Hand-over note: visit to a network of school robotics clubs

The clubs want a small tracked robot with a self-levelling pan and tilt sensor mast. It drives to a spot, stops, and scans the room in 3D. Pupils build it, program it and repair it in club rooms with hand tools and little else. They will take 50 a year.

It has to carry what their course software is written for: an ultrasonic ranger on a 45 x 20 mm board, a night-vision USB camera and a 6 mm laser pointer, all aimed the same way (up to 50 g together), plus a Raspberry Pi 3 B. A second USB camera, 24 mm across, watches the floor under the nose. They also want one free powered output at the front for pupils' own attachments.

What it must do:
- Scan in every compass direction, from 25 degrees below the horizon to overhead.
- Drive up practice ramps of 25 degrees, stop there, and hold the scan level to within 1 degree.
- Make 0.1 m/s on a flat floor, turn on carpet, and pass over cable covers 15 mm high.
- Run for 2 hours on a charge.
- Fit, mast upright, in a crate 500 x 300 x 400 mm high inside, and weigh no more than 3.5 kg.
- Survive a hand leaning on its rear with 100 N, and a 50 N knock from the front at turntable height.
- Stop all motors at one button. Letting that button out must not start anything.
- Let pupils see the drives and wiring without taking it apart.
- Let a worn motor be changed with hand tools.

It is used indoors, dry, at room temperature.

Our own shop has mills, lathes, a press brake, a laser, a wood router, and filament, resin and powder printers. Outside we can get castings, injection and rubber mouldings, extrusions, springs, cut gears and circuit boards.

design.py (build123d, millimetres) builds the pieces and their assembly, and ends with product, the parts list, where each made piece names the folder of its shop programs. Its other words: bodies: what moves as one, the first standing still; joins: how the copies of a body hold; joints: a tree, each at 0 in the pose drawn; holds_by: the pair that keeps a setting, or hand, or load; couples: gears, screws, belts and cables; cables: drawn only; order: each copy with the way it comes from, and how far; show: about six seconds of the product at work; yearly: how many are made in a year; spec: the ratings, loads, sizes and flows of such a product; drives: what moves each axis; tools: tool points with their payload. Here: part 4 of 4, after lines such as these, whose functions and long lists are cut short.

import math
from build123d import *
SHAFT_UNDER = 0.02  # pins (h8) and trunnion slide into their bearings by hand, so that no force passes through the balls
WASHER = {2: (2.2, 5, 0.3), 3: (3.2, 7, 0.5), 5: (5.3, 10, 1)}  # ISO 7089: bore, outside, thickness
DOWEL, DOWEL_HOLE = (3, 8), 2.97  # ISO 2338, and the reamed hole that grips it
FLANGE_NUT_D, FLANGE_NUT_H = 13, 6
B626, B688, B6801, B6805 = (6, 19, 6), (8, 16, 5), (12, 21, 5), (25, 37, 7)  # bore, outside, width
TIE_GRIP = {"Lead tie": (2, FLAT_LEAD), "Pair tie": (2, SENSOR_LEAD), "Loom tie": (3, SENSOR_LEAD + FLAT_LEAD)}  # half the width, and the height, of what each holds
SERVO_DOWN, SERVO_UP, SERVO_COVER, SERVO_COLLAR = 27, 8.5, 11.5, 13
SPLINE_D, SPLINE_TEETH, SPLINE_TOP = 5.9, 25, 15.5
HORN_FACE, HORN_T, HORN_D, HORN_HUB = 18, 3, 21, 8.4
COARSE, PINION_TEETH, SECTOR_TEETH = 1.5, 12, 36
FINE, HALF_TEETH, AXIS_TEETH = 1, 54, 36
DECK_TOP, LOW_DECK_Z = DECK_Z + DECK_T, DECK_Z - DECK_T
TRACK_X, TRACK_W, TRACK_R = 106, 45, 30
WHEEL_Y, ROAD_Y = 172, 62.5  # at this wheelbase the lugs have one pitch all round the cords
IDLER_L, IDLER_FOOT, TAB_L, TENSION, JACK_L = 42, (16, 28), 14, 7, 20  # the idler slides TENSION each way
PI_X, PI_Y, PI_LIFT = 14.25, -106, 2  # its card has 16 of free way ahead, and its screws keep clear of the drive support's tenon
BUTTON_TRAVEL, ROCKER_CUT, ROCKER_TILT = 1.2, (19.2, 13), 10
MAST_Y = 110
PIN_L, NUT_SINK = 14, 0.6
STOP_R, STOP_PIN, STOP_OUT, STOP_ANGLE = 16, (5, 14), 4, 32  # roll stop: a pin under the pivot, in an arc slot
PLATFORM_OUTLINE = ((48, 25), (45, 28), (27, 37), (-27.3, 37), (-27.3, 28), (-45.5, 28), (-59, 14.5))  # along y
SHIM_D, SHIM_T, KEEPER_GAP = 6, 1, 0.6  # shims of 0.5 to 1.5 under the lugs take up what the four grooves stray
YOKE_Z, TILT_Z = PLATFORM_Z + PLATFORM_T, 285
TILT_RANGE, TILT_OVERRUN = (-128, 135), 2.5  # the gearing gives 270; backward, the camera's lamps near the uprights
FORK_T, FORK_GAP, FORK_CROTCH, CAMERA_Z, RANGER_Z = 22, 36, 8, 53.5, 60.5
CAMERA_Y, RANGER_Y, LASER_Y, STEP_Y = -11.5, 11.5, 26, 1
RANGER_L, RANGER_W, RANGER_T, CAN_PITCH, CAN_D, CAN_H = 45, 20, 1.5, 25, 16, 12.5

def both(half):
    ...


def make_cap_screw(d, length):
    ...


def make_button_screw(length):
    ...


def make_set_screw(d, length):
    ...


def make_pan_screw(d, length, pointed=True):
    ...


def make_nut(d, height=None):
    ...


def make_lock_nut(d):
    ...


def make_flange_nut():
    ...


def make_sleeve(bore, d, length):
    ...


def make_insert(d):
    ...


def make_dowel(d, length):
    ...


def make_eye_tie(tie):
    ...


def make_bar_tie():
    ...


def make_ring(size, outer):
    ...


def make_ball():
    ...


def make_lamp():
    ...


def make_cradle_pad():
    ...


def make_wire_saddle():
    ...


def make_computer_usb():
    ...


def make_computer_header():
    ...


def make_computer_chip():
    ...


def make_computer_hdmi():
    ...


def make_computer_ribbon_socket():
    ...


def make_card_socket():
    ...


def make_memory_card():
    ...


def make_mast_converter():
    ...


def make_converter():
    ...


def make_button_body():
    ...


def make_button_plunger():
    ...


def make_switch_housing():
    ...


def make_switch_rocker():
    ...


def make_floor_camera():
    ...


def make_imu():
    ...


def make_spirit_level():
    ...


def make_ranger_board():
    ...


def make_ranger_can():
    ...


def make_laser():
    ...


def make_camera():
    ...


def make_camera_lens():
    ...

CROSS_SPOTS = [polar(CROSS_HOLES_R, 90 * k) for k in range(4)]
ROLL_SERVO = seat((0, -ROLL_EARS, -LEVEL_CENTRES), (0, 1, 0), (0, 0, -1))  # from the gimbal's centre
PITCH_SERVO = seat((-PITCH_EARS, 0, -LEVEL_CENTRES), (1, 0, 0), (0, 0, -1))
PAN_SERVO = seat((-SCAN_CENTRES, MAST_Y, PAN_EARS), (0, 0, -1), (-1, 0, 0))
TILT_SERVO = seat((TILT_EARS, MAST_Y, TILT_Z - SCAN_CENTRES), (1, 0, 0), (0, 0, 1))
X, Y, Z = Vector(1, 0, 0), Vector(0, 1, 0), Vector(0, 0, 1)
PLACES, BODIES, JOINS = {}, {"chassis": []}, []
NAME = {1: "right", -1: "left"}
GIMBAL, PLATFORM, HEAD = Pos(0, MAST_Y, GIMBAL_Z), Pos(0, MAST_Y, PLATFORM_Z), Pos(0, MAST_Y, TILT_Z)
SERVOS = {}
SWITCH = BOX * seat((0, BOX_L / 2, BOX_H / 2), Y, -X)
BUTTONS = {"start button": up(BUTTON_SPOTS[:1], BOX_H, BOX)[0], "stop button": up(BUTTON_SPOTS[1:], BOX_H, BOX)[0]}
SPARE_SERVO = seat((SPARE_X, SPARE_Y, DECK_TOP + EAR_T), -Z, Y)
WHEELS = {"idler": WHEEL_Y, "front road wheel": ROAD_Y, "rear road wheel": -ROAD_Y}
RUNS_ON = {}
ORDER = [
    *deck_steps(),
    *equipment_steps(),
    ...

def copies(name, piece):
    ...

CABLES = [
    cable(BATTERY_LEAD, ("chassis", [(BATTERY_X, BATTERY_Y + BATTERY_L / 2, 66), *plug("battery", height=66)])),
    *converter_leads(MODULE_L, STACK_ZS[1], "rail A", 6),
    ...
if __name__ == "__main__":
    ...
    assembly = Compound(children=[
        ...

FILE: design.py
        *copies("Computer USB jack", make_computer_usb()),  # Computer USB jack
        *copies("Computer header", make_computer_header()),  # Computer header
        *copies("Computer chip", make_computer_chip()),  # Computer chip
        *copies("Computer HDMI jack", make_computer_hdmi()),  # Computer HDMI jack
        *copies("Computer ribbon socket", make_computer_ribbon_socket()),  # Computer ribbon socket
        *copies("Computer card socket", make_card_socket()),  # Computer card socket
        *copies("Memory card", make_memory_card()),  # Memory card
        *copies("Converter", make_converter()),  # Converter
        *copies("Mast converter", make_mast_converter()),  # Mast converter
        *copies("Button body", make_button_body()),  # Button body
        *copies("Button plunger", make_button_plunger()),  # Button plunger
        *copies("Switch housing", make_switch_housing()),  # Switch housing
        *copies("Switch rocker", make_switch_rocker()),  # Switch rocker
        *copies("Floor camera", make_floor_camera()),  # Floor camera
        *copies("Inertial module", make_imu()),  # Inertial module
        *copies("Spirit level", make_spirit_level()),  # Spirit level
        *copies("Ranger board", make_ranger_board()),  # Ranger board
        *copies("Ranger can", make_ranger_can()),  # Ranger can
        *copies("Laser", make_laser()),  # Laser
        *copies("Camera", make_camera()),  # Camera
        *copies("Camera lens", make_camera_lens()),  # Camera lens
        *copies("Spacer 2", make_sleeve(2.7, 5, PI_LIFT)),  # Spacer 2
        *copies("Cradle pad", make_cradle_pad()),  # Cradle pad
        *copies("Wire saddle", make_wire_saddle()),  # Wire saddle
        *copies("Lead tie", make_eye_tie("Lead tie")),  # Lead tie
        *copies("Pair tie", make_eye_tie("Pair tie")),  # Pair tie
        *copies("Loom tie", make_eye_tie("Loom tie")),  # Loom tie
        *copies("Bar tie", make_bar_tie()),  # Bar tie
        *copies("Insert M4", make_insert(4)),  # Insert M4
        *copies("Insert M5", make_insert(5)),  # Insert M5
        *copies("Washer M2", make_sleeve(*WASHER[2])),  # Washer M2
        *copies("Washer M3", make_sleeve(*WASHER[3])),  # Washer M3
        *copies("Washer M5", make_sleeve(*WASHER[5])),  # Washer M5
        *copies("Race shim", make_sleeve(3.1, SHIM_D, SHIM_T)),  # Race shim
        *copies("Flange nut M6", make_flange_nut()),  # Flange nut M6
        *copies("Lamp", make_lamp()),  # Lamp
        *copies("Bearing 626 outer", make_ring(B626, True)),  # Bearing 626 outer
        *copies("Bearing 626 inner", make_ring(B626, False)),  # Bearing 626 inner
        *copies("Bearing 688 outer", make_ring(B688, True)),  # Bearing 688 outer
        *copies("Bearing 688 inner", make_ring(B688, False)),  # Bearing 688 inner
        *copies("Bearing 6801 outer", make_ring(B6801, True)),  # Bearing 6801 outer
        *copies("Bearing 6801 inner", make_ring(B6801, False)),  # Bearing 6801 inner
        *copies("Bearing 6805 outer", make_ring(B6805, True)),  # Bearing 6805 outer
        *copies("Bearing 6805 inner", make_ring(B6805, False)),  # Bearing 6805 inner
        *copies("Ball", make_ball()),  # Ball
        *copies("Pin 2x8", make_dowel(2, 8)),  # Pin 2x8
        *copies("Pin 3x8", make_dowel(*DOWEL)),  # Pin 3x8
        *copies("Pin 5x14", make_dowel(*STOP_PIN)),  # Pin 5x14
        *copies("Pin 8x14", make_dowel(B688[0] - SHAFT_UNDER, PIN_L)),  # Pin 8x14
        *copies("Screw M2x6", make_cap_screw(2, 6)),  # Screw M2x6
        *copies("Screw M2x8", make_cap_screw(2, 8)),  # Screw M2x8
        *copies("Screw M2x12", make_cap_screw(2, 12)),  # Screw M2x12
        *copies("Screw M2x16", make_cap_screw(2, 16)),  # Screw M2x16
        *copies("Screw M2x20", make_cap_screw(2, 20)),  # Screw M2x20
        *copies("Screw M2.5x10", make_cap_screw(2.5, 10)),  # Screw M2.5x10
        *copies("Screw M3x10", make_cap_screw(3, 10)),  # Screw M3x10
        *copies("Screw M3x12", make_cap_screw(3, 12)),  # Screw M3x12
        *copies("Screw M3x16", make_cap_screw(3, 16)),  # Screw M3x16
        *copies("Screw M3x20", make_cap_screw(3, 20)),  # Screw M3x20
        *copies("Screw M3x30", make_cap_screw(3, 30)),  # Screw M3x30
        *copies("Screw M4x10", make_cap_screw(4, 10)),  # Screw M4x10
        *copies("Screw M4x12", make_cap_screw(4, 12)),  # Screw M4x12
        *copies("Screw M4x16", make_cap_screw(4, 16)),  # Screw M4x16
        *copies("Screw M4x20", make_cap_screw(4, 20)),  # Screw M4x20
        *copies("Screw M5x18", make_cap_screw(5, 18)),  # Screw M5x18
        *copies("Screw M6x18", make_cap_screw(6, 18)),  # Screw M6x18
        *copies("Screw M6x20", make_cap_screw(6, 20)),  # Screw M6x20
        *copies("Screw M6x25", make_cap_screw(6, 25)),  # Screw M6x25
        *copies("Screw M6x40", make_cap_screw(6, 40)),  # Screw M6x40
        *copies("Tapping screw 2.2x6.5", make_pan_screw(2.2, 6.5)),  # Tapping screw 2.2x6.5
        *copies("Tapping screw 2.9x9.5", make_pan_screw(2.9, 9.5)),  # Tapping screw 2.9x9.5
        *copies("Tapping screw 3.5x9.5", make_pan_screw(3.5, 9.5)),  # Tapping screw 3.5x9.5
        *copies("Dome screw M3x8", make_button_screw(8)),  # Dome screw M3x8
        *copies("Set screw M3x20", make_set_screw(3, JACK_L)),  # Set screw M3x20
        *copies("Horn screw", make_pan_screw(3, 6, False)),  # Horn screw
        *copies("Lock nut M2", make_lock_nut(2)),  # Lock nut M2
        *copies("Lock nut M3", make_lock_nut(3)),  # Lock nut M3
        *copies("Lock nut M6", make_lock_nut(6)),  # Lock nut M6
        *copies("Nut M2", make_nut(2)),  # Nut M2
        *copies("Nut M3", make_nut(3)),  # Nut M3
        *copies("Nut M4", make_nut(4)),  # Nut M4
        *copies("Button nut", make_nut(6, 3)),  # Button nut
    ])

WHITE, LILAC, GREEN, DARK = "#dcdcdc plastic", "#b0b2cc plastic", "#4a9e52 plastic", "#404040 plastic"
CLEAR_SHEET, BRONZED, BRIGHT = "clear", "#86552a paint", "zinc steel"
SERVO = "hobby servo standard 55 g, metal gears, 180 deg, 6 V, 1 N m, 2 A"
TRACK_SERVO = "hobby servo standard 55 g, metal gears, turns on and on, 6 V, 1 N m, 2 A"
COMPUTER = "single-board computer Raspberry Pi 3 B, 5 V"
BUTTON = "miniature panel push button 6 mm, 0.5 A (start: momentary, closing; stop: latching, opening)"
ROCKER = "rectangular rocker switch 21 x 15, cut-out 19.2 x 13, 1-pole, 10 A"
RANGER = "ultrasonic ranger module HC-SR04, 5 V"
CAMERA = "night-vision USB camera module (UVC) with two infrared lamps, JST SH socket, 5 V, 0.5 A"
STALL, SERVO_SPEED, MESH = 1.0, 350, 0.9  # N m, degrees a second, efficiency of a printed gear pair
LEVEL_RATIO, SCAN_RATIO = SECTOR_TEETH / PINION_TEETH, AXIS_TEETH / HALF_TEETH
SERVO_SWING = 90


def printed(folder, finish, material="PETG"):
    return {"folder": folder, "material": material, "finish": finish}


def unit(name, material, finish, grams, **more):
    return {"bought": name, "material": material, "finish": finish, "grams": grams, **more}


def tapped(d, pitch, spot, z, depth):
    return {"male": False, "d": d, "pitch": pitch, "from": [*spot, z], "to": [*spot, z + depth]}


def hinge(name, on, moves, place, axis, **more):
    return {"name": name, "type": "hinge", "on": on, "moves": moves, "at": list(place.position), "axis": list(axis), **more}


def drive(joint, ratio=1.0):
    """A servo's stall torque is its peak; it bears a third of that for good."""
    peak = STALL * (ratio * MESH if ratio != 1 else 1)
    return {"joint": joint, "by": SERVOS[joint.removeprefix("gimbal ")], "rated": round(peak / 3, 2), "peak": round(peak, 2), "speed": round(SERVO_SPEED / ratio)}


def wheel_place(name):
    piece, _, number = RUNS_ON[name].rpartition("-")
    return PLACES[piece][int(number) - 1]


product = {
    "name": "Tracked 3D-scanning robot with a self-levelling pan and tilt mast",
    "yearly": 50,
    "pieces": {
        "Front deck": {"folder": "front_deck", "material": "acrylic", "finish": CLEAR_SHEET},
        "Centre deck": {"folder": "centre_deck", "material": "acrylic", "finish": CLEAR_SHEET},
        "Rear deck": {"folder": "rear_deck", "material": "acrylic", "finish": CLEAR_SHEET},
        "Spine rod": {"folder": "spine_rod", "material": "aluminium 6061-T6", "finish": "aluminium"},
        "Track": {"folder": "track", "material": "rubber NR", "finish": "#3a3a3a rubber"},
        "Wheel spacer": {"folder": "wheel_spacer", "material": "aluminium 6061-T6", "finish": "aluminium"},
        "Trunnion": {"folder": "trunnion", "material": "aluminium 6061-T6", "finish": "aluminium"},
        "Roll trunnion": {"folder": "roll_trunnion", "material": "aluminium 6061-T6", "finish": "aluminium"},
        "Control board": {"folder": "control_board", "material": "FR4", "finish": "green"},
        "End holder": printed("end_holder", LILAC),
        "Centre saddle": printed("centre_saddle", LILAC),
        "Idler wheel": printed("idler_wheel", LILAC, "PA12"),
        "Drive wheel": printed("drive_wheel", LILAC, "PA12"),
        "Idler support": printed("idler_support", LILAC),
        "Road support": printed("road_support", LILAC),
        "Right drive support": printed("right_drive_support", LILAC, "PA12"),
        "Left drive support": printed("left_drive_support", LILAC, "PA12"),
        "Battery cradle": printed("battery_cradle", LILAC),
        "Converter base": printed("converter_base", LILAC),
        "Button housing": printed("button_housing", LILAC),
        "Lamp holder": printed("lamp_holder", LILAC),
        "Camera support": printed("camera_support", LILAC),
        "Mast ring": printed("mast_ring", LILAC),
        "Drive gear": printed("drive_gear", GREEN),
        "Levelling pinion": printed("levelling_pinion", GREEN, "PA12"),
        "Half gear": printed("half_gear", GREEN),
        "Tilt gear": printed("tilt_gear", GREEN),
        "Board tray": printed("board_tray", WHITE),
        "Mast base": printed("mast_base", WHITE),
        "Front pedestal": printed("front_pedestal", WHITE),
        "Rear pedestal": printed("rear_pedestal", WHITE),
        "Front bar": printed("front_bar", WHITE),
        "Rear bar": printed("rear_bar", WHITE),
        "Right bar": printed("right_bar", WHITE),
        "Left bar": printed("left_bar", WHITE, "PA12"),
        "Servo clamp": printed("servo_clamp", WHITE),
        "Roll servo clamp": printed("roll_servo_clamp", WHITE),
        "Right bracket": printed("right_bracket", WHITE),
        "Left bracket": printed("left_bracket", WHITE),
        "Pan plate": printed("pan_plate", WHITE),
        "Pan hub": printed("pan_hub", WHITE, "PA12"),
        "Keeper ring": printed("keeper_ring", WHITE, "PA12"),
        "Platform": printed("platform", WHITE, "PA12"),
        "Inertial base": printed("inertial_base", WHITE),
        "Right upright": printed("right_upright", WHITE),
        "Left upright": printed("left_upright", WHITE),
        "Head fork": printed("head_fork", WHITE),
        "Camera base": printed("camera_base", WHITE),
        "Servo case": unit(SERVO, "pa6, glass-filled", DARK, 53.8),
        "Servo output": unit(SERVO, "brass", DARK, 1.2, threads=[tapped(3, 0.5, (0, 0), SPLINE_TOP, -5.5)]),
        "Track servo case": unit(TRACK_SERVO, "pa6, glass-filled", DARK, 53.8),
        "Track servo output": unit(TRACK_SERVO, "brass", DARK, 1.2, threads=[tapped(3, 0.5, (0, 0), SPLINE_TOP, -5.5)]),
        "Round horn": unit("servo horn, round 21, 25-tooth spline", "pa6, glass-filled", DARK, 1.4),
        "Cross horn": unit("servo horn, cross 39, 25-tooth spline, tapped M2", "aluminium", DARK, 4, threads=[tapped(2, 0.4, spot, HORN_FACE, -HORN_T) for spot in CROSS_SPOTS]),
        "Track cord": unit("endless woven polyester belt 10 x 0.6 x 851, rubberised", "polyester", "#3a3a3a fabric", 5.5),
        "Battery": unit("lithium polymer battery pack 3S 11.1 V 5 Ah, 146 x 50 x 25, with protection board and thermistor", "lithium polymer", "#0c38b0 plastic", 360),
        "Battery strap": unit("battery strap 10 x 250, hook-and-loop, with a cinch ring and a non-slip coat", "webbing", "black fabric", 2, flexible=True),
        "Computer board": unit(COMPUTER, "FR4", "#1f6b3a plastic", 21),
        "Computer network jack": unit(COMPUTER, "steel", LILAC, 5),
        "Computer USB jack": unit(COMPUTER, "steel", LILAC, 5),
        "Computer header": unit(COMPUTER, "pa66", "black plastic", 3),
        "Computer chip": unit(COMPUTER, "epoxy", "black plastic", 1),
        "Computer HDMI jack": unit(COMPUTER, "steel", LILAC, 1.5),
        "Computer ribbon socket": unit(COMPUTER, "pa66", "black plastic", 0.5),
        "Computer card socket": unit(COMPUTER, "steel", "steel", 0.5),
        "Memory card": unit("microSD memory card 32 GB", "epoxy", "black plastic", 0.25),
        "Converter": unit("step-down converter module XL4015, 50 x 23, 8 to 36 V in, set to 6 V, 5 A", "FR4", LILAC, 18),
        "Mast converter": unit("step-down converter module Pololu D24V150F6, 43 x 32, to 40 V in, 6 V, 15 A", "FR4", "#1f6b3a plastic", 17),
        "Button body": unit(BUTTON, "brass", "nickel", 1.5, threads=[{"male": True, "d": 6, "pitch": 0.75, "from": [0, 0, 0], "to": [0, 0, -8]}]),
        "Button plunger": unit(BUTTON, "pa66", LILAC, 0.2),
        "Switch housing": unit(ROCKER, "pa66", "black plastic", 3),
        "Switch rocker": unit(ROCKER, "pa66", "black plastic", 1),
        "Floor camera": unit("USB camera 5 V, round 24, with a brass M4 socket", "ABS", LILAC, 8, threads=[tapped(4, 0.7, (0, 0), 0, -6.5)]),
        "Inertial module": unit("inertial sensor module MPU-6050, 5 V, 21 x 16", "FR4", "#1440b0 plastic", 2),
        "Spirit level": unit("round spirit level 15 x 6", "acrylic", "#b8e060 plastic", 1.2),
        "Ranger board": unit(RANGER, "FR4", "#1440b0 plastic", 4.5),
        "Ranger can": unit(RANGER, "aluminium", "#a8a6a0 paint", 2),
        "Laser": unit("laser pointer module 6 mm, 650 nm, 5 V, 1 mW", "copper", "copper", 1.5),
        "Camera": unit(CAMERA, "FR4", DARK, 19),
        "Camera lens": unit(CAMERA, "glass", "#1418e0 plastic", 0.3),
        "Spacer 2": unit("nylon spacer sleeve 2.7 x 5 x 2", "PA6", "white plastic", 0.03),
        "Cable bush": unit("nylon sleeve 9 x 10 x 14", "PA6", "white plastic", 0.25),
        "Cradle pad": unit("self-adhesive non-slip pad 25 x 27 x 1", "rubber EPDM", "black rubber", 0.8),
        "Wire saddle": unit("self-adhesive nylon wire saddle 12 x 12, window 8 x 9", "PA6", "white plastic", 0.3),
        **{tie: unit("cable tie 2.5 x 100, nylon, 80 N", "pa66", "natural white nylon", 0.3, flexible=True) for tie in (*TIE_GRIP, "Bar tie")},
        "Insert M4": {"bought": "INSERT M4x8"},
        "Insert M5": {"bought": "INSERT M5x6"},
        "Washer M2": {"bought": "ISO7089 M2", "finish": BRIGHT},
        "Washer M3": {"bought": "ISO7089 M3", "finish": BRIGHT},
        "Washer M5": {"bought": "ISO7089 M5", "finish": BRIGHT},
        "Race shim": unit("shim washer DIN 988 3 x 6 x 1", "steel", "steel", 0.16),
        "Flange nut M6": unit("flange nut M6 JIS B 1190, flange 13, bronzed", "steel, class 8", BRONZED, 3.4, threads=[tapped(6, 1, (0, 0), 0, FLANGE_NUT_H)]),
        "Lamp": {"bought": "LED 5", "finish": "#10d810 plastic"},
        "Bearing 626 outer": {"bought": "BEARING 626"},
        "Bearing 626 inner": {"bought": "BEARING 626"},
        "Bearing 688 outer": {"bought": "BEARING 688"},
        "Bearing 688 inner": {"bought": "BEARING 688"},
        "Bearing 6801 outer": {"bought": "BEARING 6801"},
        "Bearing 6801 inner": {"bought": "BEARING 6801"},
        "Bearing 6805 outer": {"bought": "BEARING 6805"},
        "Bearing 6805 inner": {"bought": "BEARING 6805"},
        "Ball": {"bought": "BALL 4"},
        "Pin 2x8": {"bought": "ISO2338 2x8"},
        "Pin 3x8": {"bought": "ISO2338 3x8"},
        "Pin 5x14": {"bought": "ISO2338 5x14"},
        "Pin 8x14": {"bought": "ISO2338 8x14"},
        "Screw M2x6": {"bought": "ISO4762 M2x6", "finish": BRIGHT},
        "Screw M2x8": {"bought": "ISO4762 M2x8", "finish": BRIGHT},
        "Screw M2x12": {"bought": "ISO4762 M2x12", "finish": BRIGHT},
        "Screw M2x16": {"bought": "ISO4762 M2x16", "finish": BRIGHT},
        "Screw M2x20": {"bought": "ISO4762 M2x20", "finish": BRIGHT},
        "Screw M2.5x10": {"bought": "ISO4762 M2.5x10", "finish": BRIGHT},
        "Screw M3x10": {"bought": "ISO4762 M3x10", "finish": BRIGHT},
        "Screw M3x12": {"bought": "ISO4762 M3x12", "finish": BRIGHT},
        "Screw M3x16": {"bought": "ISO4762 M3x16", "finish": BRIGHT},
        "Screw M3x20": {"bought": "ISO4762 M3x20", "finish": BRIGHT},
        "Screw M3x30": {"bought": "ISO4762 M3x30", "finish": BRIGHT},
        "Screw M4x10": {"bought": "ISO4762 M4x10", "finish": BRIGHT},
        "Screw M4x12": {"bought": "ISO4762 M4x12", "finish": BRIGHT},
        "Screw M4x16": {"bought": "ISO4762 M4x16", "finish": BRIGHT},
        "Screw M4x20": {"bought": "ISO4762 M4x20", "finish": BRIGHT},
        "Screw M5x18": {"bought": "ISO4762 M5x18", "finish": BRIGHT},
        "Screw M6x18": {"bought": "ISO4762 M6x18", "finish": BRONZED},
        "Screw M6x20": {"bought": "ISO4762 M6x20", "finish": BRONZED},
        "Screw M6x25": {"bought": "ISO4762 M6x25", "finish": BRONZED},
        "Screw M6x40": {"bought": "ISO4762 M6x40", "finish": BRIGHT},
        "Tapping screw 2.2x6.5": {"bought": "TAPPING 2.2x6.5"},
        "Tapping screw 2.9x9.5": {"bought": "TAPPING 2.9x9.5"},
        "Tapping screw 3.5x9.5": {"bought": "TAPPING 3.5x9.5"},
        "Dome screw M3x8": {"bought": "ISO7380 M3x8", "finish": BRIGHT},
        "Set screw M3x20": {"bought": "ISO4026 M3x20", "finish": BRIGHT},
        "Horn screw": {"bought": "ISO7045 M3x6", "finish": BRIGHT},
        "Lock nut M2": {"bought": "ISO10511 M2", "finish": BRIGHT},
        "Lock nut M3": {"bought": "ISO10511 M3", "finish": BRIGHT},
        "Lock nut M6": {"bought": "ISO7040 M6", "finish": BRIGHT},
        "Nut M2": {"bought": "ISO4032 M2", "finish": BRIGHT},
        "Nut M3": {"bought": "ISO4032 M3", "finish": BRIGHT},
        "Nut M4": {"bought": "ISO4032 M4", "finish": BRIGHT},
        "Button nut": {"bought": "ISO4035 M6x0.75"},
    },
    "bodies": BODIES,
    "joins": JOINS,
    "joints": [
        *[hinge(name, "chassis", name, wheel_place(name), -X) for name in RUNS_ON],
        hinge("gimbal roll", "chassis", "gimbal", GIMBAL, Y, range=both(SERVO_SWING / LEVEL_RATIO)),
        hinge("gimbal pitch", "gimbal", "stage", GIMBAL, X, range=both(SERVO_SWING / LEVEL_RATIO)),
        hinge("pan", "stage", "turntable", PLATFORM, Z, range=both(SERVO_SWING / SCAN_RATIO)),
        hinge("tilt", "turntable", "head", HEAD, -X, range=TILT_RANGE),
        hinge("roll pinion", "chassis", "roll pinion", GIMBAL * ROLL_SERVO * Pos(0, 0, SERVO_COVER), Y),
        hinge("pitch pinion", "gimbal", "pitch pinion", GIMBAL * PITCH_SERVO * Pos(0, 0, SERVO_COVER), X),
        hinge("pan drive", "turntable", "pan drive", PAN_SERVO * Pos(0, 0, SERVO_COVER), Z),
        hinge("tilt drive", "turntable", "tilt drive", TILT_SERVO * Pos(0, 0, SERVO_COVER), -X),
        hinge("spare", "chassis", "spare output", SPARE_SERVO * Pos(0, 0, SERVO_COVER), Z, range=both(SERVO_SWING)),  # its spline is bare
        hinge("main switch", "chassis", "main switch", SWITCH * Pos(0, 0, 1), Plane(SWITCH).y_dir, range=[0, 2 * ROCKER_TILT], holds_by=["Switch housing-1", "Switch rocker-1"]),
        # The start button's own spring returns it, and the stop button latches
        *[{"name": name, "type": "slide", "on": "chassis", "moves": name, "at": list(place.position), "axis": [0, 0, -1], "range": [0, BUTTON_TRAVEL], "holds_by": [f"Button body-{k}", f"Button plunger-{k}"]}
          for k, (name, place) in enumerate(BUTTONS.items(), 1)],
    ],
    "couples": [
        {"follows": "roll pinion", "drive": "gimbal roll", "ratio": -LEVEL_RATIO, "between": ["Levelling pinion-2", "Rear bar-1"]},
        {"follows": "pitch pinion", "drive": "gimbal pitch", "ratio": -LEVEL_RATIO, "between": ["Levelling pinion-1", "Left bracket-1"]},
        {"follows": "pan drive", "drive": "pan", "ratio": SCAN_RATIO, "between": ["Half gear-2", "Pan hub-1"]},
        {"follows": "tilt drive", "drive": "tilt", "ratio": -SCAN_RATIO, "between": ["Half gear-1", "Tilt gear-1"]},
        *[{"follows": f"{side} {wheel}", "drive": f"{side} track", "between": [RUNS_ON[f"{side} {wheel}"], RUNS_ON[f"{side} track"]], "belt": f"Track-{k}"}
          for k, side in enumerate(NAME.values(), 1) for wheel in WHEELS],
    ],
    "drives": [drive("right track"), drive("left track"), drive("gimbal roll", LEVEL_RATIO), drive("gimbal pitch", LEVEL_RATIO), drive("pan", SCAN_RATIO), drive("tilt", SCAN_RATIO), drive("spare")],
    "tools": [{"on": "Head fork-1", "at": [0, MAST_Y + RANGER_Y, TILT_Z + RANGER_Z + RANGER_T + CAN_H], "payload_kg": 0.05}],
    # Supply and control
    #   11.1 V, 10 A fuse: battery -> control board -> main switch -> the transistor that feeds both converters. All servos stalled and the computer busy take 9.4 A.
    #   Start pulls in a relay that holds itself through the stop button and turns that transistor on. Stop drops it; letting stop out starts nothing, only start does.
    #   The microcontroller reads the relay, the stop button and rail B; it sends no pulses while halted, and then wakes the servos one by one.
    #   rail A, 6 V 5 A, upper converter: the two track servos, 4 A at a stall; rail B, 6 V 15 A, lower converter: roll, pitch, pan, tilt and spare servos, 10 A at a stall
    #   Each servo has its own driver and potentiometer, a resettable fuse that holds 1.1 A, and a three-core lead from the board.
    #   5 V 3 A, on the board and ahead of the stop: computer, cameras, ranger, laser, inertial module and lamp; the microcontroller has its own regulator on 11.1 V
    #   Both cameras: the computer's USB (the head's 0.9 m lead, AWG 30, loses 0.3 V); start and stop buttons: two cores each to the board's button socket. There are no brakes and no fan.
    "cables": CABLES,
    "order": ORDER,
    "show": [
        {"move": {"right track": 360, "left track": 360}, "seconds": 1.2},
        {"move": {"gimbal roll": 18, "gimbal pitch": -18, "tilt": 90}, "seconds": 0.8},
        {"move": {"gimbal roll": 0, "gimbal pitch": 0, "pan": -120}, "seconds": 0.9},
        {"move": {"pan": 120, "tilt": 70}, "seconds": 1.4},
        {"move": {"pan": -60, "tilt": 35}, "seconds": 1.1},
        {"move": {"pan": 0, "tilt": 0}, "seconds": 0.7},
    ],
    "spec": {
        "size": [2 * TRACK_X + TRACK_W, None, TILT_Z + RANGER_Z + RANGER_T + CAN_H],
        "grams": 2800,
        "volts": 11.1,
        "run_hours": 2,
        "loads": [  # a hand that leans on the rear deck, and a knock on the turntable
            {"on": "Rear deck-1", "newtons": 100, "way": [0, 0, -1], "at": [0, -WHEEL_Y, DECK_TOP]},
            {"on": "Platform-1", "newtons": 50, "way": [0, -1, 0], "at": [0, MAST_Y + PLATFORM_OUTLINE[2][1], YOKE_Z]},
        ],
    },
}
